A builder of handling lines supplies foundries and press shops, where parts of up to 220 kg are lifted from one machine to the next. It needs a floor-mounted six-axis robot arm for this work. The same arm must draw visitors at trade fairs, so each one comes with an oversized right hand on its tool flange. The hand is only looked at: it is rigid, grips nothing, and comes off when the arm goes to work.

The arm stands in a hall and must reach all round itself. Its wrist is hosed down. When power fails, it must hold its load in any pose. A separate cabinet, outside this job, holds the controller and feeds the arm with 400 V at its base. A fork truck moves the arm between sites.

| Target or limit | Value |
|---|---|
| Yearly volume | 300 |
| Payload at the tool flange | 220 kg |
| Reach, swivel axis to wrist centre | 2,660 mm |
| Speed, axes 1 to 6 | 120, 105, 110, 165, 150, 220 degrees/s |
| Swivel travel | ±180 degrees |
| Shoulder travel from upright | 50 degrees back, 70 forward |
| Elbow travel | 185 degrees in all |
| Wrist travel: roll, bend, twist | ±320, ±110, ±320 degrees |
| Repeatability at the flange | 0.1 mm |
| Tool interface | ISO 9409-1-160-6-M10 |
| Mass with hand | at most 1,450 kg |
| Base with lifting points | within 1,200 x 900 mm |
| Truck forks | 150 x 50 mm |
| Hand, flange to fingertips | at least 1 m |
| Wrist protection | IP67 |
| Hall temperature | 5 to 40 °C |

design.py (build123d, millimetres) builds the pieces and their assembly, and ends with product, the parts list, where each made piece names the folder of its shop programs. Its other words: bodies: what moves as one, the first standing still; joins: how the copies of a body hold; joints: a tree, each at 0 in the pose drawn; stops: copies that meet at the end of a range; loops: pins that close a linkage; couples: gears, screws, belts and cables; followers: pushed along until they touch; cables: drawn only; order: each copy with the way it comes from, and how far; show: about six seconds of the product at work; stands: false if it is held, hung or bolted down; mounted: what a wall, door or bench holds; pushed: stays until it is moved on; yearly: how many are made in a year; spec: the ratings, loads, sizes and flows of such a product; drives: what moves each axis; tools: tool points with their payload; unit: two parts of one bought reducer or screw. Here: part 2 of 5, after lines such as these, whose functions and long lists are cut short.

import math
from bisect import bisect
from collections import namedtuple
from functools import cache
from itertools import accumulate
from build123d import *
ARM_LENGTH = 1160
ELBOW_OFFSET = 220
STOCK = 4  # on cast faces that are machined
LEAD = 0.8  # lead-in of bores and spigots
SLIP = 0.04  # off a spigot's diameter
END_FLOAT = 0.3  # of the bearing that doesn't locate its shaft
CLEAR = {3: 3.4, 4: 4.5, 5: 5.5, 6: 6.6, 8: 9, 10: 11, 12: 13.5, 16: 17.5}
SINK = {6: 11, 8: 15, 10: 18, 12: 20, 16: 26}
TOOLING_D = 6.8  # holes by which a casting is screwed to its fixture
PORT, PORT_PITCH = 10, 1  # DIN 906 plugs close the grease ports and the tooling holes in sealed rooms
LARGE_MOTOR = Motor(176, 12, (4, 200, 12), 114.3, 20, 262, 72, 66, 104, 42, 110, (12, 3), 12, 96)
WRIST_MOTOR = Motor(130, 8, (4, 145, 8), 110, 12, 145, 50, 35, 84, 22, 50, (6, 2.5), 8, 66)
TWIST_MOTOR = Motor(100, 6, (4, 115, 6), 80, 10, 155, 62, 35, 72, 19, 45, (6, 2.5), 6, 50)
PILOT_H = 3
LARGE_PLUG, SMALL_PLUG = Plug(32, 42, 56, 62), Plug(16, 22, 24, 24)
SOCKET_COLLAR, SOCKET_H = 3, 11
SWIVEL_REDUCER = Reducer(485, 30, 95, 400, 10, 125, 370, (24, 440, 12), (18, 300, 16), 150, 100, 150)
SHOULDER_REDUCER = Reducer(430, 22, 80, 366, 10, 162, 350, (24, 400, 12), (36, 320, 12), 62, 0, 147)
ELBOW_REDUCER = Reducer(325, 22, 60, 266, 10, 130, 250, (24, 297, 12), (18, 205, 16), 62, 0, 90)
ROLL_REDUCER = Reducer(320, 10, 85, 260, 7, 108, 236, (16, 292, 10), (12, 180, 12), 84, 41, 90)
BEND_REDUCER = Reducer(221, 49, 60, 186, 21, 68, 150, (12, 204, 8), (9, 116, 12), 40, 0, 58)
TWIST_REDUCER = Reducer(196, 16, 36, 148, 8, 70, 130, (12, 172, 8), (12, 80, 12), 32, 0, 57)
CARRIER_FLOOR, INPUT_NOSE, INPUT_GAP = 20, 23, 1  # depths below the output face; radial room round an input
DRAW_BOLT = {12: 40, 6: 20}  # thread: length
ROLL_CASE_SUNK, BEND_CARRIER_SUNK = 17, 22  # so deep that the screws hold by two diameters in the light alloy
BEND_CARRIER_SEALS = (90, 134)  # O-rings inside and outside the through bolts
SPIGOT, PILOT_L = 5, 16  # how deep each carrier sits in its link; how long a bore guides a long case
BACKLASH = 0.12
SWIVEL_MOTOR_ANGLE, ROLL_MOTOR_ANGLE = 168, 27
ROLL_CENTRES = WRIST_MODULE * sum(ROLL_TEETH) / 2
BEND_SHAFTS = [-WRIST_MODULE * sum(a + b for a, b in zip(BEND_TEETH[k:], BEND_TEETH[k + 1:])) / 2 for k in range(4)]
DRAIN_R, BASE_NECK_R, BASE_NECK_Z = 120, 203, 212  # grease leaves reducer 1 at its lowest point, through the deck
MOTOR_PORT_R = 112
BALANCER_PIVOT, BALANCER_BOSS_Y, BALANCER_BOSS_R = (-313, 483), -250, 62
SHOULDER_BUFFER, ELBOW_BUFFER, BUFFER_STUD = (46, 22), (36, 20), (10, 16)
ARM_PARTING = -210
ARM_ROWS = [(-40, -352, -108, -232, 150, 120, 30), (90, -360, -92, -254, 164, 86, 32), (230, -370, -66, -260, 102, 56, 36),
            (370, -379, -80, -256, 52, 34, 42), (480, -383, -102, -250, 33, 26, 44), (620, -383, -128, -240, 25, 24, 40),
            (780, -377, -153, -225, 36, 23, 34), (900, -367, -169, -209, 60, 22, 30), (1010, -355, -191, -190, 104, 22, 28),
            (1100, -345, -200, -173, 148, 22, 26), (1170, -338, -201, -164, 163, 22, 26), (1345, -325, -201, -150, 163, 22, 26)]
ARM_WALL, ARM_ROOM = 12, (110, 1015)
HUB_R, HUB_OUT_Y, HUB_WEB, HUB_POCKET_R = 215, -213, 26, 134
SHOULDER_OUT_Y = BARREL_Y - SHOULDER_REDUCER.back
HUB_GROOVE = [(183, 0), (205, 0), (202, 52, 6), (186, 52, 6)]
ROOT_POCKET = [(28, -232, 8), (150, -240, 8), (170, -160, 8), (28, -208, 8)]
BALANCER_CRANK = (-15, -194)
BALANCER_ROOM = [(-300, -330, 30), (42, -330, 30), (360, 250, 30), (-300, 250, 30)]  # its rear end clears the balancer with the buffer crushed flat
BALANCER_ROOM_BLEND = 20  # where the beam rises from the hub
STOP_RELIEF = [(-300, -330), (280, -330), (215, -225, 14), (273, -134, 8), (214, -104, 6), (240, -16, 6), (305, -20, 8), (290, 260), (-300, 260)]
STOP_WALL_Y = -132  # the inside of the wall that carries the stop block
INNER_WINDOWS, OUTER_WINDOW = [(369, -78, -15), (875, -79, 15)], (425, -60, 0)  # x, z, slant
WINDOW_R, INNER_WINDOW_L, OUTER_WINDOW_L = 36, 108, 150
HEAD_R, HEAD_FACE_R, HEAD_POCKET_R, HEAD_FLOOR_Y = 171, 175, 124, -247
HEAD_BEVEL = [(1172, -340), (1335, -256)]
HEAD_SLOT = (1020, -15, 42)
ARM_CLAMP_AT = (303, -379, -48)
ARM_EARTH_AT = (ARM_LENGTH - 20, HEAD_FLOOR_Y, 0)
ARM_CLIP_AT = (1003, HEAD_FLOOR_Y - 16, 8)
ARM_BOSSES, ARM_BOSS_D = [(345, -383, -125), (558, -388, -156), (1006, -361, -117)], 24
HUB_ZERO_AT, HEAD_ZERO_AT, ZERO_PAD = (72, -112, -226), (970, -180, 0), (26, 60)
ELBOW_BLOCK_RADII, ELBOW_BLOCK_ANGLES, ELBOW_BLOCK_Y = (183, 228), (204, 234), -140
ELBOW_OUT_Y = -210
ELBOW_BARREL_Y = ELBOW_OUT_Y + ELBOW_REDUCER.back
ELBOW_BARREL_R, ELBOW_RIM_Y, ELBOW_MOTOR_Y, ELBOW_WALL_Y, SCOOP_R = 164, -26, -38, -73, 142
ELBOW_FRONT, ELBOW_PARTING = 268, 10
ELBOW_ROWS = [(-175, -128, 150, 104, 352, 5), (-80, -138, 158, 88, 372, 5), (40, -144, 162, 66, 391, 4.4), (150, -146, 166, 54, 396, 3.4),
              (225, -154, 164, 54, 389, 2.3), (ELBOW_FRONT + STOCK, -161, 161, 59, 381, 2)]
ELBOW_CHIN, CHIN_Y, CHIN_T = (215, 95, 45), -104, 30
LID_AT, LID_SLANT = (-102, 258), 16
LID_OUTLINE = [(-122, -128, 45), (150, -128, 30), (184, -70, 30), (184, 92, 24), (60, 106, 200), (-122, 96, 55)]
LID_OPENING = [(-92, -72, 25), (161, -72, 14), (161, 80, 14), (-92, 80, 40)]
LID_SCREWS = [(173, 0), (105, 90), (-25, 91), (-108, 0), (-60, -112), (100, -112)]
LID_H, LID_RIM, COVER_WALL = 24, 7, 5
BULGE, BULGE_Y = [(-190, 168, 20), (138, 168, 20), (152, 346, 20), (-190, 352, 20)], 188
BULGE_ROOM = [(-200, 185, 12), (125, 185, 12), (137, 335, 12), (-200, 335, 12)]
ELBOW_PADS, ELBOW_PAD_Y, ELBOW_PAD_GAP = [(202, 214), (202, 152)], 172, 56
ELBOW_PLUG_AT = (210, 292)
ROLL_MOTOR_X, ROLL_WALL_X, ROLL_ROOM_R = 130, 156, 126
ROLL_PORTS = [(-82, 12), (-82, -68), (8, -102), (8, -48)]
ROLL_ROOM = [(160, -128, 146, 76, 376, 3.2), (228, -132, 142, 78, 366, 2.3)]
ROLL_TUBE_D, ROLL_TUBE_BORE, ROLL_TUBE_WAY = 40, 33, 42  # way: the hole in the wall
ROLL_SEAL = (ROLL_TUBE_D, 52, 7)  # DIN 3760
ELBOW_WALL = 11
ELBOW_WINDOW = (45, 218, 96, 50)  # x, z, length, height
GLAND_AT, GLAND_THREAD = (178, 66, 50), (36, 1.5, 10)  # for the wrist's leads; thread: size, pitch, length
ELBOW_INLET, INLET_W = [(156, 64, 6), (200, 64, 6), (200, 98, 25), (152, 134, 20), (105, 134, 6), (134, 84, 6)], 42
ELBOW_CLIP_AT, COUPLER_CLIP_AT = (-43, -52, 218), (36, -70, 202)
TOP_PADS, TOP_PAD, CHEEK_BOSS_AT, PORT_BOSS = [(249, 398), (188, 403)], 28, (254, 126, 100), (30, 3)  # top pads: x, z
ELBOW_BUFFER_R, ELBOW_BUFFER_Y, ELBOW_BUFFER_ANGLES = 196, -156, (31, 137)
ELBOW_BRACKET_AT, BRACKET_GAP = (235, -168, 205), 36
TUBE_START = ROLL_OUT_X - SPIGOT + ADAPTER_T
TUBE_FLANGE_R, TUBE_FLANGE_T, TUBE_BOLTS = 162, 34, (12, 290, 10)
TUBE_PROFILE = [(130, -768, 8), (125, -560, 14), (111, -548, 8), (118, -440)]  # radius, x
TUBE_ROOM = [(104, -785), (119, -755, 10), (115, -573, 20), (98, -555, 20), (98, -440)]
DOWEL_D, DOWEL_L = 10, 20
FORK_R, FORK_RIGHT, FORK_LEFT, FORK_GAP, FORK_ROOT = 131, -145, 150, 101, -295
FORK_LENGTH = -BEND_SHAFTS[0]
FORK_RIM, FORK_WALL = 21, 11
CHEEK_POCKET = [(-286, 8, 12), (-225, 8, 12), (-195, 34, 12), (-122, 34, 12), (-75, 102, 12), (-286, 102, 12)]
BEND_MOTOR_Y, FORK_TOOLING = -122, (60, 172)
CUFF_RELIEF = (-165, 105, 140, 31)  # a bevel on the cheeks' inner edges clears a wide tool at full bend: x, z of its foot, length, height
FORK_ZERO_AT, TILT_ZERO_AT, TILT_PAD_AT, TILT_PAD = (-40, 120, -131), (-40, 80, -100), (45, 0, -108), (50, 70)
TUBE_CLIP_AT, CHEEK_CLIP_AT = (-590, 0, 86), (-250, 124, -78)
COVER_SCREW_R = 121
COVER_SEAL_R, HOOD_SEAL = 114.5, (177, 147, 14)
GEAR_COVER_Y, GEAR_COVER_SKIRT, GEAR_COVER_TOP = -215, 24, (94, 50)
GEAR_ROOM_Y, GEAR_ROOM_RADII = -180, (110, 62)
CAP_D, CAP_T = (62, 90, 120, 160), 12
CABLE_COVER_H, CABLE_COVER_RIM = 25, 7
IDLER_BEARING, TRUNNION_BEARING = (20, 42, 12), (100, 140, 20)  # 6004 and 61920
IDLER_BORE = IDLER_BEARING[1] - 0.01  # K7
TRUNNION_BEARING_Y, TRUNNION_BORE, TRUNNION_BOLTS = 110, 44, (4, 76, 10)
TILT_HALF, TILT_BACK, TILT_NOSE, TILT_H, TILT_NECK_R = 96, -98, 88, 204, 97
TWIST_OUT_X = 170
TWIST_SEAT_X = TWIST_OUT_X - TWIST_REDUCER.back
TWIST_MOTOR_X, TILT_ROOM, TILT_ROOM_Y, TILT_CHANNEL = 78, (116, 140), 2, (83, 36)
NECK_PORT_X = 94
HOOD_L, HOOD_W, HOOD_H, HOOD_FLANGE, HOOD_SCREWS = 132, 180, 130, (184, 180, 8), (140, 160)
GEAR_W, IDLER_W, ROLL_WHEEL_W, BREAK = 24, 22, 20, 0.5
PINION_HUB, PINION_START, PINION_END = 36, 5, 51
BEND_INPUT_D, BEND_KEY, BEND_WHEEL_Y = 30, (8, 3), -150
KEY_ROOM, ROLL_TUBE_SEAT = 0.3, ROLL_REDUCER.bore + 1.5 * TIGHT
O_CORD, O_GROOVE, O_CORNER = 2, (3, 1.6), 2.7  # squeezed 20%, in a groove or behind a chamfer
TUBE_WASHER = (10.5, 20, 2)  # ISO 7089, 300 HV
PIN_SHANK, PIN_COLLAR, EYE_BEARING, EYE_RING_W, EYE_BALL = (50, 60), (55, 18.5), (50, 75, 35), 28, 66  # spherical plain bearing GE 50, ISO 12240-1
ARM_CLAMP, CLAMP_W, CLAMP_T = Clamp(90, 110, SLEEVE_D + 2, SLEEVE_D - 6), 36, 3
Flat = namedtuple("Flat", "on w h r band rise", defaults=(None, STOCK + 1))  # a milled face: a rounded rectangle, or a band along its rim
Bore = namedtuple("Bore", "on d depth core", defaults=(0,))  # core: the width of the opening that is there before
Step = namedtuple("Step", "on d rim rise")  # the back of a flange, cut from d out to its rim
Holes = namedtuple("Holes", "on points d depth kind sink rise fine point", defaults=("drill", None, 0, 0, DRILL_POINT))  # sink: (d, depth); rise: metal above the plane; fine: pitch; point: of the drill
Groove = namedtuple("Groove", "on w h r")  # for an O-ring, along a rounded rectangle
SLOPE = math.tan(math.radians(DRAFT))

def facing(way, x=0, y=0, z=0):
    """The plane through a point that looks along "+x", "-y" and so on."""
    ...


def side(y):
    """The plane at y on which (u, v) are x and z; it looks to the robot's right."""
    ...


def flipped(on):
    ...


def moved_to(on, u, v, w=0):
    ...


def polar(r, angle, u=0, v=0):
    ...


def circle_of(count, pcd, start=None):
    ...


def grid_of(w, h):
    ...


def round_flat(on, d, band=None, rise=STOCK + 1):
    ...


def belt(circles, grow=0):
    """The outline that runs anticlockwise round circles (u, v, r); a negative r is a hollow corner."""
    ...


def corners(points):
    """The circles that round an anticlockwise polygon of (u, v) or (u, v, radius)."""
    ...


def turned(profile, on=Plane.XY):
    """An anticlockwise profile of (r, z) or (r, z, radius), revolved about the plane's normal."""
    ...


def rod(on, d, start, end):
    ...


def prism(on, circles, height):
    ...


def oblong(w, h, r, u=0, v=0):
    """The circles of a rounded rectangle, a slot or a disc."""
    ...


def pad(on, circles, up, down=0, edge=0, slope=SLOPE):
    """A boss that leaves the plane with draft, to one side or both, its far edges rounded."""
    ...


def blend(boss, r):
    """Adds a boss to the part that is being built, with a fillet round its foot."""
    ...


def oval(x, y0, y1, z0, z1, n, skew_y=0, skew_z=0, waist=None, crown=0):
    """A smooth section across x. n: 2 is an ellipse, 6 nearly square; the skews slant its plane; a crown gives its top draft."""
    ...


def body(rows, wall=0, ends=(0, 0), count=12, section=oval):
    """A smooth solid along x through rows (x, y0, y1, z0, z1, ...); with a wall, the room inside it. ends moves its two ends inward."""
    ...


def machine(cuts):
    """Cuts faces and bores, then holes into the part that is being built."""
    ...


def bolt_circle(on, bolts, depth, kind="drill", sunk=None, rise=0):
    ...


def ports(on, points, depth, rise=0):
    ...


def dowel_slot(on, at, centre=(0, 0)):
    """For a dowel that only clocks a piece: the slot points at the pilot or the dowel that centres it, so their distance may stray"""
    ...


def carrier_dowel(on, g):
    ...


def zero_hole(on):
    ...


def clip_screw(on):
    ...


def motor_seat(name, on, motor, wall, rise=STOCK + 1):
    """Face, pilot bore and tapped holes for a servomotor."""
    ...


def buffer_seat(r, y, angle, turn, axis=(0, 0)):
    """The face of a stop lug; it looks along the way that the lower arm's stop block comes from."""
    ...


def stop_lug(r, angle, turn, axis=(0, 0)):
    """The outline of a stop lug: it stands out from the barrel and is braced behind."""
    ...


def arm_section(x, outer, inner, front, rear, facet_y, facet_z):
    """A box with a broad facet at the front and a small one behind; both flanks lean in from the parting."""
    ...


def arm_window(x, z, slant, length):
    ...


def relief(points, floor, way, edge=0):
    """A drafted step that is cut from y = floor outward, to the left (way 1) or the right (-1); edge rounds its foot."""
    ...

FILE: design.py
@cache
def lower_arm_skin():
    hub_in = SHOULDER_OUT_Y + SPIGOT + STOCK
    (x0, y0), (x1, y1) = HEAD_BEVEL
    with BuildPart() as beyond_head:
        add(prism(side(-150), oblong(300, 500, 1, ARM_LENGTH + 160), 250))
        add(pad(side(ARM_PARTING + 10), [(ARM_LENGTH, 0, HEAD_R)], 220, 70), mode=Mode.SUBTRACT)
    with BuildPart() as skin:
        add(body(ARM_ROWS, count=20, section=arm_section))
        add(beyond_head.part, mode=Mode.SUBTRACT)
        add(prism(facing("+z", z=-200), corners([(x1, y1), (2 * x0 - x1, 2 * y0 - y1), (x1, 2 * y0 - y1)]), 400), mode=Mode.SUBTRACT)
        add(turned([(0, -100), (HUB_R - 2.6, -100), (HUB_R, 7), (0, 7)], side(ARM_PARTING + 1)))
        add(relief(BALANCER_ROOM, HUB_OUT_Y, -1, BALANCER_ROOM_BLEND), mode=Mode.SUBTRACT)
        add(pad(side(ARM_PARTING - 1), [(*BALANCER_CRANK, BALANCER_BOSS_R)], ARM_PARTING - 1 - BALANCER_BOSS_Y + STOCK, 99))
        add(relief(STOP_RELIEF, hub_in, 1), mode=Mode.SUBTRACT)
        add(pad(side(hub_in + 1), [(0, 0, HUB_POCKET_R)], hub_in + 1 - HUB_OUT_Y - HUB_WEB, edge=12, slope=0.1), mode=Mode.SUBTRACT)
        add(pad(facing("+y", ARM_LENGTH, -380), [(0, 0, HEAD_POCKET_R + 4)], HEAD_FLOOR_Y + 380, edge=6), mode=Mode.SUBTRACT)
        add(turned(HUB_GROOVE, side(hub_in + 1)) - pad(side(hub_in + 5), [(*BALANCER_CRANK, 36), (100, -166, 28)], 70, slope=-0.05), mode=Mode.SUBTRACT)
        add(pad(side(ELBOW_OUT_Y + 12), [(ARM_LENGTH, 0, 78)], 30, edge=8, slope=0.1), mode=Mode.SUBTRACT)
        x, y, z = ARM_CLAMP_AT
        add(pad(side(y + 14), oblong(30, ARM_CLAMP.gap + 28, 14, x, z), 14, edge=2))
        add([pad(facing("-y", *at).offset(-12), [(0, 0, ARM_BOSS_D / 2)], 12, edge=2) for at in ARM_BOSSES])
        add(pad(facing("+y", *HEAD_ZERO_AT).offset(-10), oblong(*ZERO_PAD, 6), 10, edge=1))
        add(pad(facing("+y", *HUB_ZERO_AT).offset(-10), [(0, 0, ARM_BOSS_D / 2)], 10, edge=1))
        block = [(*polar(ELBOW_BLOCK_RADII[i], ELBOW_BLOCK_ANGLES[k], ARM_LENGTH), 6) for i, k in ((0, 0), (1, 0), (1, 1), (0, 1))]
        add(pad(side(ARM_PARTING), corners(block), 2, ELBOW_BLOCK_Y - ARM_PARTING))
    return skin.part


@cache
def lower_arm_prints():
    """The windows, by which the core is carried."""
    inner = [pad(flipped(side(ARM_PARTING + 5)), [(u, -v, r + 2) for u, v, r in arm_window(*w, INNER_WINDOW_L)], 190) for w in INNER_WINDOWS]
    return [*inner, pad(side(-330), arm_window(*OUTER_WINDOW, OUTER_WINDOW_L), 110),
            pad(side(ARM_CLIP_AT[1]), [HEAD_SLOT, (HEAD_SLOT[0] + 60, *HEAD_SLOT[1:])], 150)]


@cache
def lower_arm_room():
    """The hollow of the beam and of the crank"""
    with BuildPart() as room:
        add(body(ARM_ROWS, ARM_WALL, count=20, section=arm_section))
        add(prism(side(0), corners([(ARM_ROOM[0], -300), (ARM_ROOM[1], -300), (ARM_ROOM[1], 200), (352, 200), (ARM_ROOM[0], -242)]), 450), mode=Mode.INTERSECT)
        add(prism(side(-40), corners([(50, -320), (295, -320), (233, -225, 10), (322, -80, 20), (322, 220), (50, 220)]), -40 - STOP_WALL_Y), mode=Mode.SUBTRACT)
        add(prism(side(STOP_WALL_Y), corners(ROOT_POCKET), 66))
        add(pad(side(ELBOW_OUT_Y + SPIGOT + 30), [(ARM_LENGTH, 0, HEAD_FACE_R + 2 * ARM_WALL)], 30 + ARM_WALL, edge=ARM_WALL), mode=Mode.SUBTRACT)  # the wall behind the head's face
        add(prism(flipped(facing("-y", *ARM_CLIP_AT)), oblong(36, 64, 8, 4, 14), 80), mode=Mode.SUBTRACT)
        add(lower_arm_prints())
        add(pad(side(SHOULDER_OUT_Y - 15), [(*BALANCER_CRANK, PIN_SHANK[0] / 2 - 3)], 150))
    return room.part


def lower_arm_cuts():
    hub, head = facing("+y", 0, SHOULDER_OUT_Y + SPIGOT), facing("+y", ARM_LENGTH, ELBOW_OUT_Y + SPIGOT)
    crank = facing("-y", BALANCER_CRANK[0], BALANCER_BOSS_Y, BALANCER_CRANK[1])
    return {"hub face": round_flat(hub, 2 * HUB_R + 10, 63),
            "hub seat": Bore(hub, SHOULDER_REDUCER.carrier, SPIGOT, 2 * HUB_POCKET_R - 10),
            "head face": round_flat(head, 2 * HEAD_FACE_R, 66, 20),
            "head seat": Bore(head, ELBOW_REDUCER.carrier, SPIGOT, 140),
            "crank face": round_flat(crank, 2 * BALANCER_BOSS_R + 4),
            "crank bore": Bore(crank, PIN_SHANK[0], PIN_SHANK[1] + 2, PIN_SHANK[0] - 12),
            "hub bolts": Holes(side(HUB_OUT_Y), [p for p in circle_of(*SHOULDER_REDUCER.out_bolts[:2]) if math.dist(p, BALANCER_CRANK) > BALANCER_BOSS_R + 12],
                               CLEAR[12], 92, sink=(SINK[12], 18)),
            "head bolts": bolt_circle(facing("-y", ARM_LENGTH, HEAD_FLOOR_Y), ELBOW_REDUCER.out_bolts, 42, sunk=2),
            "hub tooling holes": Holes(side(HUB_OUT_Y), circle_of(4, 220), TOOLING_D, HUB_WEB + 2),
            "head tooling holes": Holes(side(HEAD_FLOOR_Y), [(ARM_LENGTH, z) for z in (-55, 55)], TOOLING_D, 21),
            "earth": Holes(facing("-y", *ARM_EARTH_AT), [(0, 0)], 6, 12, "tap"),
            "hub dowel": carrier_dowel(hub.offset(-SPIGOT), SHOULDER_REDUCER),
            "head dowel": carrier_dowel(head.offset(-SPIGOT), ELBOW_REDUCER),
            "shoulder zero": zero_hole(facing("+y", *HUB_ZERO_AT)),
            "elbow zero": zero_hole(facing("+y", *HEAD_ZERO_AT)),
            "clip screw": clip_screw(facing("-y", *ARM_CLIP_AT)),
            **{f"boss {k + 1}": Holes(facing("-y", *at), [(0, 0)], 6, 8, "tap") for k, at in enumerate(ARM_BOSSES)},
            "clamp screws": Holes(facing("-y", *ARM_CLAMP_AT), circle_of(2, ARM_CLAMP.gap), 6, 20, "tap")}


def make_lower_arm():
    with BuildPart() as arm:
        add(lower_arm_skin())
        add(lower_arm_room(), mode=Mode.SUBTRACT)
        machine(lower_arm_cuts())
    return arm.part


# ================================================================ elbow
ELBOW_SEAT, ELBOW_MOTOR_AT = side(ELBOW_BARREL_Y), facing("+y", y=ELBOW_MOTOR_Y)
ROLL_SEAT = facing("+x", ELBOW_FRONT, 0, ELBOW_OFFSET)
ROLL_MOTOR_AT = facing("-x", ROLL_MOTOR_X, *polar(ROLL_CENTRES, ROLL_MOTOR_ANGLE, 0, ELBOW_OFFSET))
LID_SEAT = Plane((LID_AT[0], 0, LID_AT[1]), x_dir=(0, -1, 0), z_dir=(-math.cos(math.radians(LID_SLANT)), 0, math.sin(math.radians(LID_SLANT))))


def from_behind(points):
    """Points given as (y, height), as they lie on the lid's seat."""
    return [(-p[0], *p[1:]) for p in points[::-1]]


ELBOW_LUGS = list(zip(ELBOW_BUFFER_ANGLES, (-90, 90)))
ELBOW_BUFFER_SEATS = [buffer_seat(ELBOW_BUFFER_R, ELBOW_BUFFER_Y, *lug) for lug in ELBOW_LUGS]


def elbow_lugs():
    """The stop lugs of axis 3; they keep clear of the reducer's flange and the lid."""
    with BuildPart() as lugs:
        add([pad(side(0), stop_lug(ELBOW_BUFFER_R, *lug), ELBOW_BUFFER[0] / 2 - ELBOW_BUFFER_Y) for lug in ELBOW_LUGS])
        split(bisect_by=side(CHIN_Y - 4))
        add(pad(ELBOW_SEAT.offset(STOCK), [(0, 0, ELBOW_BARREL_R + 5)], 40, slope=-SLOPE), mode=Mode.SUBTRACT)
        add(prism(LID_SEAT, [(u, v, r + 4) for u, v, r in corners(from_behind(LID_OUTLINE))], 100), mode=Mode.SUBTRACT)
    return lugs.part


@cache
def elbow_skin():
    with BuildPart() as skin:
        add(body(ELBOW_ROWS, section=lambda *row: oval(*row, crown=5)))
        add(pad(facing("+y", y=40), corners([(x, -z, r) for x, z, r in BULGE[::-1]]), BULGE_Y - 40, edge=12))
        add(prism(LID_SEAT, oblong(600, 600, 1), 200), mode=Mode.SUBTRACT)
        blend(pad(side(ELBOW_RIM_Y), [(0, 0, ELBOW_BARREL_R + 2)], ELBOW_RIM_Y - ELBOW_BARREL_Y + STOCK), 5)
        add(pad(side(CHIN_Y), [(0, 0, 120), ELBOW_CHIN], CHIN_T, edge=10))
        add(rod(ELBOW_MOTOR_AT, 2 * SCOOP_R, -STOCK, 300), mode=Mode.SUBTRACT)
        add(pad(ELBOW_MOTOR_AT.offset(-2 * STOCK), oblong(LARGE_MOTOR.side + 2, LARGE_MOTOR.side + 2, 25), 3 * STOCK))
        for x, z in ELBOW_PADS:
            blend(pad(facing("+y", x, 135, z), oblong(ELBOW_PAD_GAP + 32, 32, 16), ELBOW_PAD_Y - 135, edge=2), 4)
        blend(pad(facing("+y", ELBOW_PLUG_AT[0], 135, ELBOW_PLUG_AT[1]), [(0, 0, 17)], 30, edge=2), 2)
        x, y, z = ELBOW_BRACKET_AT
        blend(pad(side(y + 30), oblong(34, BRACKET_GAP + 30, 10, x, z), 30, edge=2), 5)
        add(elbow_lugs())
        add([pad(side(ELBOW_PARTING), oblong(TOP_PAD, 30, 4, x, z - 15), TOP_PAD / 2 + ELBOW_PARTING, TOP_PAD / 2 - ELBOW_PARTING, edge=2) for x, z in TOP_PADS])
        add(pad(facing("+y", *CHEEK_BOSS_AT).offset(-30), [(0, 0, 9)], 30, edge=2))
        add([pad(moved_to(ELBOW_MOTOR_AT, u, v, -STOCK - 2), [(0, 0, PORT_BOSS[0] / 2)], PORT_BOSS[1] + 2, edge=1) for u, v in circle_of(4, 2 * MOTOR_PORT_R, 0)])
        add(pad(facing("-z", *GLAND_AT).offset(-20), [(0, 0, GLAND_THREAD[0] / 2 + 9)], 20, edge=2))
    return skin.part


@cache
def elbow_room():
    """The motor room, its openings, and the gear rooms of axes 3 and 4"""
    (x, z, length, height), inlet = ELBOW_WINDOW, side(GLAND_AT[1] + INLET_W / 2)
    with BuildPart() as gear_room:
        add([Solid.make_loft([oval(*row) for row in ROLL_ROOM]), rod(ROLL_SEAT, 2 * ROLL_ROOM_R, ROLL_WALL_X - ELBOW_FRONT, 30)])
        add(prism(inlet.offset(-8), [(u, v, r + 8) for u, v, r in corners(ELBOW_INLET)], INLET_W + 16), mode=Mode.SUBTRACT)
    with BuildPart() as room:
        add(body(ELBOW_ROWS, ELBOW_WALL))
        add(prism(side(BULGE_Y - ELBOW_WALL), corners(BULGE_ROOM), 120))
        add(prism(side(300), corners([(-250, 20), (ROLL_MOTOR_X + STOCK, 20), (ROLL_MOTOR_X + STOCK, 450), (-250, 450)]), 600), mode=Mode.INTERSECT)
        add(prism(LID_SEAT.offset(-18), oblong(600, 600, 1), 200), mode=Mode.SUBTRACT)
        add(turned([(0, -250), (SCOOP_R + ELBOW_WALL, -250), (SCOOP_R + ELBOW_WALL, 90), (ELBOW_BARREL_R - 2, 105), (ELBOW_BARREL_R - 2, 200), (0, 200)], side(0)), mode=Mode.SUBTRACT)
        add(prism(ROLL_MOTOR_AT.offset(-10), oblong(WRIST_MOTOR.side + 2, WRIST_MOTOR.side + 2, 25), 10 + STOCK), mode=Mode.SUBTRACT)
        add(Solid.extrude(LID_SEAT.offset(25) * Pos(0, -4) * Face(belt(corners(from_behind(LID_OPENING)))), (110, 0, 0)))
        add(prism(side(-110), oblong(length, height, 14, x, z), 80))
        add([prism(facing("+x", *ELBOW_CLIP_AT), oblong(26, 100, 12, 0, -38), 26), prism(facing("+y", *COUPLER_CLIP_AT), oblong(26, 84, 12, 0, 30), 26)], mode=Mode.SUBTRACT)
        add(rod(ROLL_MOTOR_AT, 60, -40, 20))
        add(rod(ROLL_MOTOR_AT, 66, -75, ROLL_MOTOR_X - ROLL_WALL_X + 2))
        add(rod(ELBOW_SEAT, ELBOW_REDUCER.pilot - 2 * STOCK, ELBOW_BARREL_Y - ELBOW_WALL_Y, 30))
        add(rod(ELBOW_SEAT, ELBOW_REDUCER.pilot + 5, ELBOW_BARREL_Y - ELBOW_WALL_Y, -PILOT_L))
        add(rod(ELBOW_MOTOR_AT, LARGE_MOTOR.pilot - 2 * STOCK, -50, 30))
        add(rod(ELBOW_MOTOR_AT, LARGE_MOTOR.pilot + 5, -50, -PILOT_L))
        add([gear_room.part, prism(inlet, corners(ELBOW_INLET), INLET_W)])
    return room.part


def elbow_cuts():
    wall = facing("+x", ROLL_WALL_X - 2, 0, ELBOW_OFFSET)
    return {"barrel face": round_flat(ELBOW_SEAT, 2 * ELBOW_BARREL_R + 4, 40),
            "elbow pilot": Bore(ELBOW_SEAT, ELBOW_REDUCER.pilot, PILOT_L + 1, ELBOW_REDUCER.pilot - 2 * STOCK),
            "elbow bolts": bolt_circle(ELBOW_SEAT, ELBOW_REDUCER.case_bolts, 30, "tap"),
            **motor_seat("elbow motor", ELBOW_MOTOR_AT, LARGE_MOTOR, PILOT_L + 1),
            "barrel ports": ports(ELBOW_MOTOR_AT.offset(PORT_BOSS[1] - STOCK), circle_of(4, 2 * MOTOR_PORT_R, 0), 38),
            "front face": round_flat(ROLL_SEAT, ROLL_REDUCER.flange + 16, 50),
            "roll pilot": Bore(ROLL_SEAT, ROLL_REDUCER.pilot, 26, 2 * ROLL_ROOM_R),
            "roll bolts": bolt_circle(ROLL_SEAT, ROLL_REDUCER.case_bolts, 25, "tap"),
            "seal face": round_flat(wall, 70, rise=3),
            "seal seat": Bore(wall, ROLL_SEAL[1], ROLL_SEAL[2], ROLL_TUBE_WAY),
            "tube way": Holes(wall, [(0, 0)], ROLL_TUBE_WAY, 30, rise=2),
            **motor_seat("roll motor", ROLL_MOTOR_AT, WRIST_MOTOR, 4),
            "roll motor pilot": Bore(ROLL_MOTOR_AT, WRIST_MOTOR.pilot, 4, 60),
            "wall ports": ports(facing("-x", ROLL_MOTOR_X + STOCK, 0, ELBOW_OFFSET), ROLL_PORTS, 30),
            "side port": ports(facing("+y", ELBOW_PLUG_AT[0], 165, ELBOW_PLUG_AT[1]), [(0, 0)], 14),
            "grease way": Holes(facing("+y", ELBOW_PLUG_AT[0], 150, ELBOW_PLUG_AT[1]), [(0, 0)], 6, 52),
            "pad holes": Holes(facing("+y", y=ELBOW_PAD_Y), [(x + s * ELBOW_PAD_GAP / 2, -z) for x, z in ELBOW_PADS for s in (-1, 1)], 8, 14, "tap"),
            "bracket screws": Holes(facing("-y", *ELBOW_BRACKET_AT), circle_of(2, BRACKET_GAP), 6, 14, "tap"),
            **{f"buffer {k + 1}": Holes(seat, [(0, 0)], 10, 20, "tap") for k, seat in enumerate(ELBOW_BUFFER_SEATS)},
            "gland": Holes(facing("-z", *GLAND_AT), [(0, 0)], GLAND_THREAD[0], 20, "tap", fine=GLAND_THREAD[1]),
            "clip screw": clip_screw(facing("-x", *ELBOW_CLIP_AT)),
            "coupler clip screw": clip_screw(facing("-y", *COUPLER_CLIP_AT)),
            "elbow zero": zero_hole(facing("-z", 0, ELBOW_BARREL_Y + 20, 1 - ELBOW_BARREL_R)),
            "roll zero": zero_hole(facing("+z", TOP_PADS[0][0], 0, TOP_PADS[0][1])),
            "top hole": Holes(facing("+z", TOP_PADS[1][0], 0, TOP_PADS[1][1]), [(0, 0)], 8, 16, "tap"),
            "lid screws": Holes(LID_SEAT, from_behind(LID_SCREWS), 6, 12, "tap")}


def make_elbow_housing():
    with BuildPart() as elbow:
        add(elbow_skin())
        add(elbow_room(), mode=Mode.SUBTRACT)
        machine(elbow_cuts())
    return elbow.part

@cache
def elbow_lid_skin():
    with BuildPart() as skin:
        add(pad(facing("+z", z=-STOCK), corners(from_behind(LID_OUTLINE)), LID_H + STOCK, edge=10, slope=0.12))
    return skin.part


def elbow_lid_room():
    with BuildPart() as room:
        add(pad(facing("+z", z=-STOCK - 1), [(u, v, r - LID_RIM) for u, v, r in corners(from_behind(LID_OUTLINE))], LID_H + STOCK + 1 - COVER_WALL, edge=6, slope=0.12))
        add([rod(facing("+z", u, v), 21, -STOCK, LID_H) for u, v in from_behind(LID_SCREWS)], mode=Mode.SUBTRACT)
    return room.part


def elbow_lid_cuts():
    return {"joint face": Flat(facing("-z", -31, -11), 330, 260, 25, 90),
            "screws": Holes(facing("+z", z=LID_H), from_behind(LID_SCREWS), CLEAR[6], LID_H + 1, sink=(SINK[6] + 2, LID_H - 11))}


def make_elbow_lid():
    with BuildPart() as lid:
        add(elbow_lid_skin())
        add(elbow_lid_room(), mode=Mode.SUBTRACT)
        machine(elbow_lid_cuts())
    return lid.part


# ================================================================ forearm
FORK = [(0, 0, FORK_R), (-FORK_LENGTH, 0, FORK_R)]
TUBE_SEAT, BEND_MOTOR_AT = facing("-x", TUBE_START), facing("+y", -FORK_LENGTH, BEND_MOTOR_Y)
TUBE_BOLT_SEAT = facing("+x", TUBE_START + TUBE_FLANGE_T - 2)
BEND_OUT_Y = BEND_REDUCER.proud - FORK_GAP


def cover_screws(along, round_end):
    """Screw places round a wrist cover: so many along each side, and at these angles round each end."""
    sides = [(-FORK_LENGTH * k / (along - 1), s * COVER_SCREW_R) for s in (-1, 1) for k in range(along)]
    return sides + [polar(COVER_SCREW_R, a + turn, x) for x, turn in ((0, 0), (-FORK_LENGTH, 180)) for a in round_end]


GEAR_COVER_SCREWS, CABLE_COVER_SCREWS = cover_screws(6, (-54, -18, 18, 54)), cover_screws(4, (-30, 30))
GEAR_COVER_DOWELS = [(-0.3 * FORK_LENGTH, COVER_SCREW_R + 1.5), (-0.9 * FORK_LENGTH, -COVER_SCREW_R - 1.5)]
COVER_GROOVES = [Groove(facing(way, -FORK_LENGTH / 2, y), FORK_LENGTH + 2 * COVER_SEAL_R, 2 * COVER_SEAL_R, COVER_SEAL_R) for way, y in (("-y", FORK_RIGHT), ("+y", FORK_LEFT))]
TUBE_DOWEL = [(TUBE_BOLTS[1] / 2 - 8, 0), (8 - TUBE_BOLTS[1] / 2, 0)]


@cache
def forearm_skin():
    start, flange = TUBE_START - STOCK, TUBE_START + TUBE_FLANGE_T
    with BuildPart() as skin:
        add(pad(side(0), [(u, v, r + 3) for u, v, r in FORK], STOCK - FORK_RIGHT, FORK_LEFT + STOCK, slope=0.02))
        for s in (-1, 1):
            add(pad(facing("+y", y=FORK_RIGHT - STOCK - 1), corners([(x, s * z, r) for x, z, r in CHEEK_POCKET][::s]), 34, edge=6, slope=0.08), mode=Mode.SUBTRACT)
            add(pad(facing("+y", -FORK_LENGTH, FORK_RIGHT - STOCK - 1, s * FORK_TOOLING[1] / 2), oblong(FORK_TOOLING[0] + 28, 28, 14), 12, edge=3, slope=0.08), mode=Mode.SUBTRACT)
        blend(turned([(0, start), (TUBE_FLANGE_R, start), (TUBE_FLANGE_R, flange, 4), *TUBE_PROFILE, (0, TUBE_PROFILE[-1][1])], facing("+x")), 10)
    return skin.part


def cuff_reliefs(wall=0):
    x, foot, length, high = CUFF_RELIEF
    return [pad(facing(way, x).offset(foot - wall), oblong(length, 2 * FORK_GAP - 2, 25), high + wall, slope=-1.1) for way in ("+z", "-z")]


@cache
def forearm_room():
    """The gap of the fork."""
    inner = FORK_R - FORK_RIM
    with BuildPart() as room:
        add(prism(side(FORK_LEFT + 40), [(u, v, inner) for u, v, _ in FORK], FORK_LEFT + 40 - FORK_GAP - FORK_WALL))
        add(rod(facing("+y"), TRUNNION_BEARING[1] + 26, FORK_GAP, TRUNNION_BEARING_Y + TRUNNION_BEARING[2] + STOCK), mode=Mode.SUBTRACT)
        add([*cuff_reliefs(FORK_WALL + 2), prism(facing("-y", *CHEEK_CLIP_AT), oblong(24, 44, 12, 0, 8), 20)], mode=Mode.SUBTRACT)
        back, front = -FORK_LENGTH - inner + 3, FORK_ROOT - FORK_WALL
        add(prism(side(FORK_LEFT), corners([(back, 3 - inner, inner - 5), (front, 3 - inner, 12), (front, inner - 3, 12), (back, inner - 3, inner - 5)]),
                  FORK_LEFT - BEND_MOTOR_Y + STOCK))
        add(prism(BEND_MOTOR_AT.offset(-10), oblong(WRIST_MOTOR.side + 2, WRIST_MOTOR.side + 2, 25), 10 + STOCK), mode=Mode.SUBTRACT)
        add(turned([(0, TUBE_START - 40), (TUBE_ROOM[0][0], TUBE_START - 40), *TUBE_ROOM, (0, TUBE_ROOM[-1][1])], facing("+x")))
        add(prism(facing("+x", *TUBE_CLIP_AT), oblong(26, 70, 12, 0, 4), 40), mode=Mode.SUBTRACT)
        add(rod(BEND_MOTOR_AT, 60, -60, 20))
        add(prism(facing("+z", z=-160), corners([(FORK_ROOT, -FORK_GAP, 12), (160, -FORK_GAP), (160, FORK_GAP), (FORK_ROOT, FORK_GAP, 12)]), 320))
        add(cuff_reliefs())
        add(rod(side(0), BEND_REDUCER.pilot - 2 * STOCK, 0, 40 - FORK_RIGHT))
        add(rod(facing("+y"), TRUNNION_BEARING[1] - 2 * STOCK, 0, FORK_LEFT))
    return room.part


def forearm_cuts():
    right, left = side(FORK_RIGHT), facing("+y", y=FORK_LEFT)
    boss = facing("+y", y=TRUNNION_BEARING_Y + TRUNNION_BEARING[2])
    ledge = side(BEND_OUT_Y - BEND_REDUCER.front)
    size = FORK_LENGTH + 2 * FORK_R + 10, 2 * FORK_R + 10, FORK_R + 5
    return {"flange face": round_flat(TUBE_SEAT, 2 * TUBE_FLANGE_R + 8, 63),
            "flange back": Step(TUBE_BOLT_SEAT, TUBE_BOLTS[1] - TUBE_WASHER[1] - 2, 2 * TUBE_FLANGE_R, 12),
            "flange bolts": bolt_circle(TUBE_SEAT, TUBE_BOLTS, TUBE_FLANGE_T),
            "flange dowel": Holes(TUBE_SEAT, TUBE_DOWEL[:1], DOWEL_D, DOWEL_L / 2 + 1, "ream"),
            "flange dowel slot": dowel_slot(TUBE_SEAT, TUBE_DOWEL[1], TUBE_DOWEL[0]),
            "right face": Flat(moved_to(right, -FORK_LENGTH / 2, 0), *size),
            "right groove": COVER_GROOVES[0],
            "reducer recess": Bore(right, BEND_REDUCER.flange + 1, ledge.origin.Y - FORK_RIGHT, BEND_REDUCER.pilot - 2 * STOCK),
            "reducer pilot": Bore(ledge, BEND_REDUCER.pilot, BEND_REDUCER.front - BEND_REDUCER.proud + 1, BEND_REDUCER.pilot - 2 * STOCK),
            "reducer bolts": bolt_circle(ledge, BEND_REDUCER.case_bolts, 21, "tap"),
            **{f"idler seat {k}": Bore(moved_to(right, BEND_SHAFTS[k], 0), IDLER_BORE, IDLER_BEARING[2]) for k in (1, 2)},
            "idler reliefs": Holes(right.offset(-IDLER_BEARING[2]), [(x, 0) for x in BEND_SHAFTS[1:3]], IDLER_BEARING[1] - 6, 1.5),
            "gear cover screws": Holes(right, GEAR_COVER_SCREWS, 6, 14, "tap"),
            "gear cover dowels": Holes(right, GEAR_COVER_DOWELS, DOWEL_D, DOWEL_L / 2, "ream"),
            "left face": Flat(moved_to(left, -FORK_LENGTH / 2, 0), *size, 40),
            "left groove": COVER_GROOVES[1],
            "bearing face": round_flat(boss, TRUNNION_BEARING[1] + 34, 40),
            "bearing seat": Bore(boss, TRUNNION_BEARING[1] + SLIP / 2, boss.origin.Y - FORK_GAP + 1, TRUNNION_BEARING[1] - 2 * STOCK),  # H7: the outer ring floats
            **motor_seat("bend motor", BEND_MOTOR_AT, WRIST_MOTOR, 4),
            "bend motor pilot": Bore(BEND_MOTOR_AT, WRIST_MOTOR.pilot, 4, 60),
            "tooling holes": ports(moved_to(right, -FORK_LENGTH, 0, -7), grid_of(*FORK_TOOLING) + grid_of(FORK_TOOLING[0] / 3, FORK_TOOLING[1]), 16),
            "test ports": ports(facing("+x", FORK_ROOT), grid_of(100, 100), FORK_WALL + 4),
            "tube clip screw": clip_screw(facing("-x", *TUBE_CLIP_AT)),
            "cheek clip screw": clip_screw(facing("+y", *CHEEK_CLIP_AT)),
            "roll zero": zero_hole(facing("+z", TUBE_START + TUBE_FLANGE_T / 2, 0, TUBE_FLANGE_R)),
            "bend zero": zero_hole(facing("-z", *FORK_ZERO_AT)),
            "cable cover screws": Holes(left, CABLE_COVER_SCREWS, 6, 14, "tap")}


def make_forearm():
    with BuildPart() as forearm:
        add(forearm_skin())
        add(forearm_room(), mode=Mode.SUBTRACT)
        machine(forearm_cuts())
    return forearm.part


@cache
def gear_cover_skin():
    """Drawn on its joint face, z outward."""
    high = FORK_RIGHT - GEAR_COVER_Y
    top = [(u, v, r) for (u, v, _), r in zip(FORK, GEAR_COVER_TOP)]
    shell = Solid.make_loft([Pos(0, 0, -STOCK) * belt(FORK), Pos(0, 0, GEAR_COVER_SKIRT) * belt(FORK, -1), Pos(0, 0, high) * belt(top)], ruled=True)
    with BuildPart() as skin:
        add(shell)
        fillet([e for e in skin.edges() if (e @ 0).Z > 0 and abs((e @ 0).Z - (e @ 1).Z) < 1e-3], 10)
    return skin.part


def gear_cover_room():
    return pad(facing("+z", z=-STOCK - 1), [(u, v, r + 1) for (u, v, _), r in zip(FORK, GEAR_ROOM_RADII)], FORK_RIGHT - GEAR_ROOM_Y + STOCK + 1, edge=4)


def gear_cover_cuts():
    high, floor = FORK_RIGHT - GEAR_COVER_Y, FORK_RIGHT - GEAR_ROOM_Y
    centring, clocking = [(u, -v) for u, v in GEAR_COVER_DOWELS]
    return {"joint face": Flat(facing("-z", -FORK_LENGTH / 2), FORK_LENGTH + 2 * FORK_R + 10, 2 * FORK_R + 10, FORK_R + 5, 80),
            **{f"idler seat {k}": Bore(facing("-z", BEND_SHAFTS[k], 0, floor), IDLER_BORE, IDLER_BEARING[2] + END_FLOAT, IDLER_BEARING[1] - 6) for k in (1, 2)},
            **{f"cap seat {k + 1}": Bore(facing("+z", x, 0, high), d, CAP_T) for k, (x, d) in enumerate(zip(BEND_SHAFTS, CAP_D))},
            "sight holes": Holes(facing("+z", z=high), [(x, 0) for x in BEND_SHAFTS], IDLER_BEARING[1] - 6, high - floor + 1),
            "dowel": Holes(facing("-z"), [centring], DOWEL_D, DOWEL_L / 2 + 1, "ream"),
            "dowel slot": dowel_slot(facing("-z"), clocking, centring),
            "ports": ports(facing("+z", z=high), [(-105, s * 58) for s in (-1, 1)], high - floor + 4),
            "screws": Holes(facing("+z", z=GEAR_COVER_SKIRT), GEAR_COVER_SCREWS, CLEAR[6], GEAR_COVER_SKIRT + 1, sink=(SINK[6] + 3, 5), rise=25)}


def make_gear_cover():
    with BuildPart() as cover:
        add(gear_cover_skin())
        add(gear_cover_room(), mode=Mode.SUBTRACT)
        machine(gear_cover_cuts())
    return cover.part


@cache
def cable_cover_skin():
    """Drawn on its joint face, z outward."""
    with BuildPart() as skin:
        add(pad(facing("+z", z=-STOCK), FORK, CABLE_COVER_RIM + STOCK, edge=2))
        add(pad(facing("+z", z=1), [(u, v, r - 5) for u, v, r in FORK], CABLE_COVER_H - 1, edge=14, slope=0.5))
    return skin.part


def cable_cover_room():
    return pad(facing("+z", z=-STOCK - 1), [(u, v, r - 20) for u, v, r in FORK], CABLE_COVER_H + STOCK + 1 - COVER_WALL, edge=10, slope=0.3)


def cable_cover_cuts():
    return {"joint face": Flat(facing("-z", -FORK_LENGTH / 2), FORK_LENGTH + 2 * FORK_R + 10, 2 * FORK_R + 10, FORK_R + 5, 40),
            "screws": Holes(facing("+z", z=CABLE_COVER_RIM), CABLE_COVER_SCREWS, CLEAR[6], CABLE_COVER_RIM + 1, sink=(SINK[6] + 1, 1.5), rise=16)}


def make_cable_cover():
    with BuildPart() as cover:
        add(cable_cover_skin())
        add(cable_cover_room(), mode=Mode.SUBTRACT)
        machine(cable_cover_cuts())
    return cover.part


# ================================================================ bend housing
TWIST_SEAT, TWIST_MOTOR_AT, HOOD_SEAT = facing("+x", TWIST_SEAT_X), facing("-x", TWIST_MOTOR_X), facing("-x", TILT_BACK)
TWIST_PORTS, HOOD_GROOVE = circle_of(2, 122), Groove(HOOD_SEAT, *HOOD_SEAL)
NECK_PORTS = [facing(way, NECK_PORT_X).offset(TILT_NECK_R) for way in ("+z", "-z")]  # grease in and out, for reducer 6


@cache
def bend_housing_skin():
    back = TILT_BACK - STOCK - 2
    with BuildPart() as skin:
        add(pad(side(0), corners([(back, -TILT_H / 2, 12), (TILT_NOSE, -TILT_H / 2, 24), (TILT_NOSE, TILT_H / 2, 24), (back, TILT_H / 2, 12)]), TILT_HALF + 2, TILT_HALF + 2, edge=4))
        add(rod(facing("+x"), 2 * TILT_NECK_R, TILT_NOSE - 30, TWIST_SEAT_X + STOCK))
        add(pad(side(0), oblong(TILT_PAD[0], 20, 4, TILT_PAD_AT[0], TILT_PAD_AT[2] + 10), TILT_PAD[1] / 2, TILT_PAD[1] / 2, edge=2))
        add(pad(facing("+y", y=-TILT_HALF - 3), [(0, 0, 42)], 28, edge=6, slope=0.1), mode=Mode.SUBTRACT)
    return skin.part


@cache
def bend_housing_room():
    """The motor's pocket with a cable channel beside it, and the reducer's bore"""
    with BuildPart() as room:
        add(prism(TWIST_MOTOR_AT.offset(-STOCK), oblong(*TILT_ROOM, 12, TILT_ROOM_Y), TWIST_MOTOR_X - TILT_BACK + 40))
        add(prism(TWIST_MOTOR_AT.offset(-10), oblong(TWIST_MOTOR.side + 2, TWIST_MOTOR.side + 2, 20), 10 + STOCK), mode=Mode.SUBTRACT)
        add(prism(facing("-x", 10), oblong(TILT_CHANNEL[0], TILT_CHANNEL[1], 8, TILT_CHANNEL[0] / 2), 40 - TILT_BACK))
        add([rod(TWIST_MOTOR_AT, TWIST_MOTOR.pilot - 2 * STOCK, -40, 20), rod(facing("+y"), TRUNNION_BORE, 40, TILT_HALF + 25)])
        add([rod(moved_to(TWIST_MOTOR_AT, *p), 16, -30, -15) for p in TWIST_PORTS])
        add(rod(TWIST_SEAT, TWIST_REDUCER.pilot - 2 * STOCK, TWIST_REDUCER.back - TWIST_REDUCER.length - 2, 30))
    return room.part


def bend_housing_cuts():
    right, left = side(-TILT_HALF), facing("+y", y=TILT_HALF)
    return {"right face": Flat(right, 290, TILT_H + 20, 25),
            "carrier seat": Bore(right, BEND_REDUCER.carrier, TILT_HALF + BEND_OUT_Y, 76),
            "carrier bolts": bolt_circle(side(BEND_OUT_Y), BEND_REDUCER.out_bolts, 28, "tap"),
            "carrier dowel": carrier_dowel(side(BEND_OUT_Y), BEND_REDUCER),
            "left face": Flat(left, 290, TILT_H + 20, 25),
            "tooling holes": Holes(right.offset(-25), circle_of(2, 20), TOOLING_D, 17),
            "ports": ports(TWIST_MOTOR_AT.offset(-STOCK), TWIST_PORTS, 15),
            "trunnion bolts": bolt_circle(left, TRUNNION_BOLTS, 24, "tap"),
            **{f"neck port {k + 1}": ports(on, [(0, 0)], 12) for k, on in enumerate(NECK_PORTS)},
            **{f"grease way {k + 1}": Holes(on.offset(-16), [(0, 0)], 6, 17) for k, on in enumerate(NECK_PORTS)},
            "bend zero": zero_hole(facing("-z", *TILT_ZERO_AT)),
            "twist zero": zero_hole(facing("-z", *TILT_PAD_AT)),
            "back face": Flat(HOOD_SEAT, 2 * TILT_HALF + 24, TILT_H + 20, 25, 63, 2 * STOCK),
            **motor_seat("twist motor", TWIST_MOTOR_AT, TWIST_MOTOR, TWIST_OUT_X - TWIST_REDUCER.length - TWIST_MOTOR_X - 1),
            "hood groove": HOOD_GROOVE,
            "hood screws": Holes(HOOD_SEAT, grid_of(*HOOD_SCREWS), 6, 14, "tap"),
            "front face": round_flat(TWIST_SEAT, 2 * TILT_NECK_R + 8, 40),
            "twist pilot": Bore(TWIST_SEAT, TWIST_REDUCER.pilot, TWIST_REDUCER.length - TWIST_REDUCER.back + 1, TWIST_REDUCER.pilot - 2 * STOCK),
            "twist bolts": bolt_circle(TWIST_SEAT, TWIST_REDUCER.case_bolts, 22, "tap")}


def make_bend_housing():
    with BuildPart() as housing:
        add(bend_housing_skin())
        add(bend_housing_room(), mode=Mode.SUBTRACT)
        machine(bend_housing_cuts())
    return housing.part


@cache
def motor_hood_skin():
    with BuildPart() as skin:
        add(pad(facing("+z", z=-STOCK), oblong(*HOOD_FLANGE[:2], 10), HOOD_FLANGE[2] + STOCK, edge=1.5))
        add(pad(Plane.XY, oblong(HOOD_W, HOOD_H, 14), HOOD_L, edge=7))
    return skin.part


def motor_hood_room():
    return pad(facing("+z", z=-STOCK - 1), oblong(HOOD_W - 2 * COVER_WALL, HOOD_H - 2 * COVER_WALL, 9), HOOD_L + STOCK + 1 - COVER_WALL, edge=3)


def motor_hood_cuts():
    return {"joint face": Flat(facing("-z"), HOOD_FLANGE[0] + 16, HOOD_FLANGE[1] + 16, 25, 50),
            "screws": Holes(facing("+z", z=HOOD_FLANGE[2]), grid_of(*HOOD_SCREWS), CLEAR[6], HOOD_FLANGE[2] + 3)}


def make_motor_hood():
    with BuildPart() as hood:
        add(motor_hood_skin())
        add(motor_hood_room(), mode=Mode.SUBTRACT)
        machine(motor_hood_cuts())
    return hood.part


# ================================================================ servomotors (bought)
def motor_outline(m):
    """A square frame with cut corners and a channel for each screw."""
    with BuildSketch() as outline:
        Rectangle(m.side, m.side)
        chamfer(outline.vertices(), 2.6 * m.corner)
        with Locations(*circle_of(*m.bolts[:2])):
            Circle(m.bolts[2] + 1, mode=Mode.SUBTRACT)
    return outline.sketch


def o_groove(on, d):
    r, (width, depth) = d / 2 + 0.5, O_GROOVE
    return turned([(r, -depth), (r + width, -depth), (r + width, 1), (r, 1)], on)


def o_ring(d):
    with BuildPart() as ring:
        with BuildSketch(Plane.XZ):
            with Locations((d / 2 + 1 + O_CORD / 2, O_CORD / 2 - O_GROOVE[1])):
                RegularPolygon(O_CORD / 2, 8, major_radius=False, rotation=22.5)  # round cord
        revolve(axis=Axis.Z)
    return ring.part


def corner_ring(d):
    """An O-ring as it lies in the corner between a shaft and the face that it stands on."""
    squeezed = O_GROOVE[1]
    return Pos(0, 0, 1.5 * squeezed - O_CORD / 2) * o_ring(d + squeezed - 2 - O_CORD)


def cover_ring(groove):
    """An O-ring as it lies in a cover's groove."""
    path = Pos(0, 0, O_CORD / 2 - O_GROOVE[1]) * belt(oblong(groove.w, groove.h, groove.r))
    with BuildPart() as ring:
        with BuildSketch(Plane(path @ 0, x_dir=(0, 0, 1), z_dir=path % 0)):
            RegularPolygon(O_CORD / 2, 8, major_radius=False, rotation=22.5)  # round cord
        sweep(path=path)
    return ring.part


def shaft_key(d, key, start, end):
    """A DIN 6885 key, h9 for an H9 keyway, as it stands out of a shaft along z."""
    return prism(Plane((0, 0, (start + end) / 2), x_dir=(0, 0, 1), z_dir=(1, 0, 0)), oblong(end - start, key[0] - SLIP, (key[0] - SLIP) / 2), d / 2 + key[1])


def keyway(d, key, start, end):
    return Solid.make_box(d / 2 + key[1] + KEY_ROOM, key[0], end - start, Plane((0, -key[0] / 2, start)))


def power_plug(m):
    return LARGE_PLUG if m is LARGE_MOTOR else SMALL_PLUG


def sockets(m):
    """Where the power and the encoder socket stand; x points to the motor's flange."""
    back = -m.stator - m.brake
    return [Plane((x, 0, z), x_dir=(0, 0, 1), z_dir=(1, 0, 0)) for x, z in ((m.side / 2, back + power_plug(m).d / 2 + 8), (m.cap / 2, back - m.encoder * 0.42))]


def socket(on, plug):
    return turned([(0, -1), (plug.d / 2, -1), (plug.d / 2, SOCKET_COLLAR), (plug.thread / 2, SOCKET_COLLAR), (plug.thread / 2, SOCKET_H), (0, SOCKET_H)], on)


def motor_stator(m):
    with BuildPart() as stator:
        extrude(motor_outline(m), -m.stator)
        add(prism(Plane.XY, oblong(m.side, m.side, m.side / 2 - m.bolts[1] / 8 ** 0.5 + 5), -m.flange))
        add(rod(Plane.XY, m.pilot - SLIP, 0, PILOT_H))
        add(o_groove(Plane.XY, m.pilot + 2), mode=Mode.SUBTRACT)
        with Locations(*circle_of(*m.bolts[:2])):
            Hole(CLEAR[m.bolts[2]] / 2)
        Hole(m.shaft / 2 + 4.05)
        add(rod(Plane.XY, m.rotor + 2, 16 - m.stator, -m.flange - 14), mode=Mode.SUBTRACT)
    return stator.part


def motor_rotor(m):
    r, journal, drum, back = m.shaft / 2, m.shaft / 2 + 4, m.rotor / 2, -m.stator - m.brake
    disc = back + m.brake / 2
    with BuildPart() as rotor:
        add(turned([(0, back - 12), (5, back - 12), (5, back + 4), (journal, back + 4), (journal, disc), (drum + 8, disc), (drum + 8, disc + 6), (journal, disc + 6),
                    (journal, 20 - m.stator), (drum, 20 - m.stator), (drum, -m.flange - 18), (journal, -m.flange - 18), (journal, PINION_START), (r, PINION_START),
                    (r, m.reach - LEAD), (r - LEAD, m.reach), (m.screw / 2, m.reach), (m.screw / 2, m.reach - 2.5 * m.screw), (0, m.reach - 2.5 * m.screw)]))
        add(shaft_key(m.shaft, m.key, m.reach - min(52, m.reach - 10), m.reach - 3))
        add(rod(Plane.XY, m.screw, m.reach - 2.5 * m.screw, m.reach), mode=Mode.SUBTRACT)
    return rotor.part


def motor_brake(m):
    back = -m.stator - m.brake
    with BuildPart() as brake:
        extrude(Pos(0, 0, back) * motor_outline(m), m.brake)
        chamfer(brake.edges().group_by(Axis.Z)[0], 2)
        add(socket(sockets(m)[0], power_plug(m)))
        add(rod(Plane.XY, m.shaft + 9, back, 0), mode=Mode.SUBTRACT)
        add(rod(Plane.XY, m.rotor + 18, back + m.brake / 2 - 0.3, back + m.brake / 2 + 6.3), mode=Mode.SUBTRACT)
    return brake.part


def motor_encoder(m):
    back = facing("-z", z=-m.stator - m.brake)
    with BuildPart() as encoder:
        add(prism(back, oblong(m.cap, m.cap, m.cap / 4), m.encoder * 0.85))
        fillet(encoder.edges().group_by(Axis.Z)[0], 2.5)
        add(pad(back, [(0, 0, m.cap * 0.4)], m.encoder, edge=2))
        add(prism(back, oblong(m.cap / 2, m.cap * 0.45, 3, m.cap / 4), m.encoder - 3))
        add(socket(sockets(m)[1], SMALL_PLUG))
        add(rod(back, 11, 0, 14), mode=Mode.SUBTRACT)
    return encoder.part


def angled_plug(p):
    """A keyed round plug with a coupling nut; its lead leaves along x."""
    r, outlet = p.d / 2, p.high - p.d * 0.4
    with BuildPart() as plug:
        add(turned([(p.thread / 2, SOCKET_COLLAR), (r, SOCKET_COLLAR), (r, SOCKET_H + 2), (r - 2, SOCKET_H + 3), (r - 2, p.high, r / 3), (0, p.high),
                    (0, SOCKET_H + 0.6), (p.thread / 2, SOCKET_H + 0.6)]))
        add(turned(broken([(0, p.thread / 2), (p.d * 0.3, p.thread / 2), (p.d * 0.3, p.reach * 0.7), (p.d * 0.36, p.reach * 0.7), (p.d * 0.36, p.reach, "c"), (0, p.reach)]), facing("+x", z=outlet)))
    return plug.part


# ================================================================ cycloidal reducers (bought; discs, cranks and teeth are not drawn)
def reducer_seat(g):
    """The flange face that lies on the link's casting."""
    return facing("+z", z=-g.front) if g is BEND_REDUCER else facing("-z", z=-g.back)


def reducer_case(g):
    bore, pilot, rim = g.carrier / 2 + 0.1, (g.pilot - SLIP) / 2, g.flange / 2
    with BuildPart() as case:
        add(turned([(bore, -g.length), (pilot - LEAD, -g.length), (pilot, LEAD - g.length), (pilot, -g.back), (rim - 1.5, -g.back), (rim, 1.5 - g.back), (rim, -g.front - 1.5),
                    (rim - 1.5, -g.front), (pilot, -g.front), (pilot, -g.proud - LEAD), (pilot - LEAD, -g.proud), (bore, -g.proud), (bore, -0.42 * g.length),
                    (bore - 6, -0.42 * g.length), (bore - 6, -0.75 * g.length), (bore, -0.75 * g.length)]))  # the pin ring, between the two main bearings
        add(o_groove(reducer_seat(g), g.pilot), mode=Mode.SUBTRACT)
        with Locations(*[(u, v, -g.front) for u, v in circle_of(*g.case_bolts[:2])]):
            if g is ROLL_REDUCER:
                CounterBoreHole(CLEAR[g.case_bolts[2]] / 2, SINK[g.case_bolts[2]] / 2, ROLL_CASE_SUNK)
            else:
                Hole(CLEAR[g.case_bolts[2]] / 2)
    return case.part


def input_bearing(g, play=0):
    """The bearing in which an input runs that no motor shaft carries."""
    return rod(Plane.XY, g.input + 16 + 2 * play, -44 - play, -30 + play)


def reducer_carrier(g):
    r, bore, size = (g.carrier - SLIP) / 2, g.input / 2 + INPUT_GAP, g.out_bolts[2]
    mouth = [(g.bore / 2 + LEAD, 0), (g.bore / 2, -LEAD)] if g.bore else [(0, 0)]
    with BuildPart() as carrier:
        add(turned([(bore, -g.length), (r, -g.length), (r, -0.75 * g.length - 0.1), (r - 6, -0.75 * g.length - 0.1), (r - 6, 0.1 - 0.42 * g.length), (r, 0.1 - 0.42 * g.length),
                    (r, -LEAD), (r - LEAD, 0), *mouth, (g.bore / 2, -CARRIER_FLOOR), (bore, -CARRIER_FLOOR)]))
        add(rod(facing("-z", g.pin), DOWEL_D, 0, DOWEL_L / 2), mode=Mode.SUBTRACT)
        if g.bore or g is BEND_REDUCER:
            add(input_bearing(g, 0.05), mode=Mode.SUBTRACT)
        if g is SWIVEL_REDUCER:
            add([o_groove(Plane.XY, g.bore + 4), o_groove(facing("+z", -DRAIN_R), PORT + 2), rod(facing("-z", -DRAIN_R), PORT, 0, g.length)], mode=Mode.SUBTRACT)
        if g is BEND_REDUCER:
            machine({"through bolts": bolt_circle(facing("-z", z=-g.length), g.out_bolts, g.length, sunk=BEND_CARRIER_SUNK)})
            add([o_groove(Plane.XY, d) for d in BEND_CARRIER_SEALS], mode=Mode.SUBTRACT)
        else:
            with Locations(*circle_of(*g.out_bolts[:2])):
                Hole(size / 2, 2.2 * size)
    return carrier.part


def hollow_input(g, end, spigot, bolts):
    """The sleeve on which a centre gear is bolted."""
    with BuildPart() as sleeve:
        add(turned([(g.bore / 2 + 2, -end - 8), ((spigot - SLIP) / 2, -end - 8), ((spigot - SLIP) / 2, -end), (g.input / 2, -end), (g.input / 2, -INPUT_NOSE), (g.bore / 2 + 2, -INPUT_NOSE)]))
        add(input_bearing(g))
        Hole(g.bore / 2 + 2)
        add([rod(facing("+z", u, v, -end), bolts[2], 0, 20) for u, v in circle_of(*bolts[:2])], mode=Mode.SUBTRACT)
    return sleeve.part


def draw_bolt_grip(m):
    """How much of a sun gear lies between the shaft's end and the head of the screw that draws it on."""
    return DRAW_BOLT[m.screw] - 2 * m.screw


def input_gear(g, m, flange):
    """The sun gear that comes with a solid reducer, bored and keyed for a motor whose flange lies so far behind the output face."""
    end = m.reach - flange
    with BuildPart() as gear:
        add(rod(Plane.XY, g.input, -g.length - 4, -INPUT_NOSE))
        chamfer(gear.edges().group_by(Axis.Z)[-1], LEAD)
        machine({"socket": Bore(facing("-z", z=-g.length - 4), m.shaft, end + g.length + 4),
                 "draw bolt": Holes(Plane.XY, [(0, 0)], CLEAR[m.screw], -end, sink=(SINK[m.screw], -end - draw_bolt_grip(m)))})
        add(keyway(m.shaft, m.key, -g.length - 5, end), mode=Mode.SUBTRACT)
    return gear.part


BEND_INPUT_END = BEND_WHEEL_Y - BEND_OUT_Y - IDLER_W + 1


def make_bend_input():
    shoulder, end = BEND_WHEEL_Y - BEND_OUT_Y, BEND_INPUT_END
    with BuildPart() as shaft:
        add(rod(Plane.XY, BEND_REDUCER.input, shoulder, -INPUT_NOSE))
        add([rod(Plane.XY, BEND_INPUT_D, end, shoulder), input_bearing(BEND_REDUCER)])
        add(shaft_key(BEND_INPUT_D, BEND_KEY, end + 0.5, shoulder - 0.5))
        add(rod(Plane.XY, 8, end, end + 20), mode=Mode.SUBTRACT)
    return shaft.part


# ================================================================ gears, shafts and tubes
def broken(profile, size=BREAK):
    """A turned profile in which each corner marked "c" is chamfered."""
    points = []
    for before, here, after in zip(profile[-1:] + profile[:-1], profile, profile[1:] + profile[:1]):
        at = Vector(*here[:2])
        points += [tuple(at + (Vector(*p[:2]) - at).normalized() * size)[:2] for p in (before, after)] if "c" in here else [here]
    return points


def tooth_gaps(module, teeth, start, end):
    """What the hob takes from a blank: 20 degree involutes, a tooth on +x."""
    pitch, angle = module * teeth / 2, math.radians(20)
    base, root, tip = pitch * math.cos(angle), pitch - 1.25 * module, pitch + module + 0.6
    involute = lambda r: math.tan(math.acos(min(base / r, 1))) - math.acos(min(base / r, 1))
    half_gap = lambda r: math.degrees((math.pi * module / 2 + BACKLASH) / 2 / pitch + involute(r) - involute(pitch))
    radii = (root, (root + tip) / 2, tip)
    left, right = [[Vector(*polar(r, 180 / teeth + s * half_gap(r)), start) for r in radii] for s in (1, -1)]
    gap = Face(Wire([Edge.make_three_point_arc(*right), Edge.make_line(right[-1], left[-1]), Edge.make_three_point_arc(*left[::-1]), Edge.make_line(left[0], right[0])]))
    return [Rot(0, 0, 360 * k / teeth) * Solid.extrude(gap, (0, 0, end - start)) for k in range(teeth)]


def wheel_profile(module, teeth, bore, width, recess=None):
    tip = module * (teeth + 2) / 2
    hub = [(recess[0] / 2, width), (recess[0] / 2, width - recess[1]), (bore / 2, width - recess[1], "c")] if recess else [(bore / 2, width, "c")]
    return broken([(bore / 2, 0, "c"), (tip, 0), (tip, width), *hub])


def wheel(module, teeth, bore, width, recess=None, key=None, bolts=None):
    with BuildPart() as gear:
        add(turned(wheel_profile(module, teeth, bore, width, recess)))
        add(tooth_gaps(module, teeth, -1, width + 1), mode=Mode.SUBTRACT)
        if key:
            add(keyway(bore, key, -1, width + 1), mode=Mode.SUBTRACT)
        if bolts:
            machine(bolts)
    return gear.part
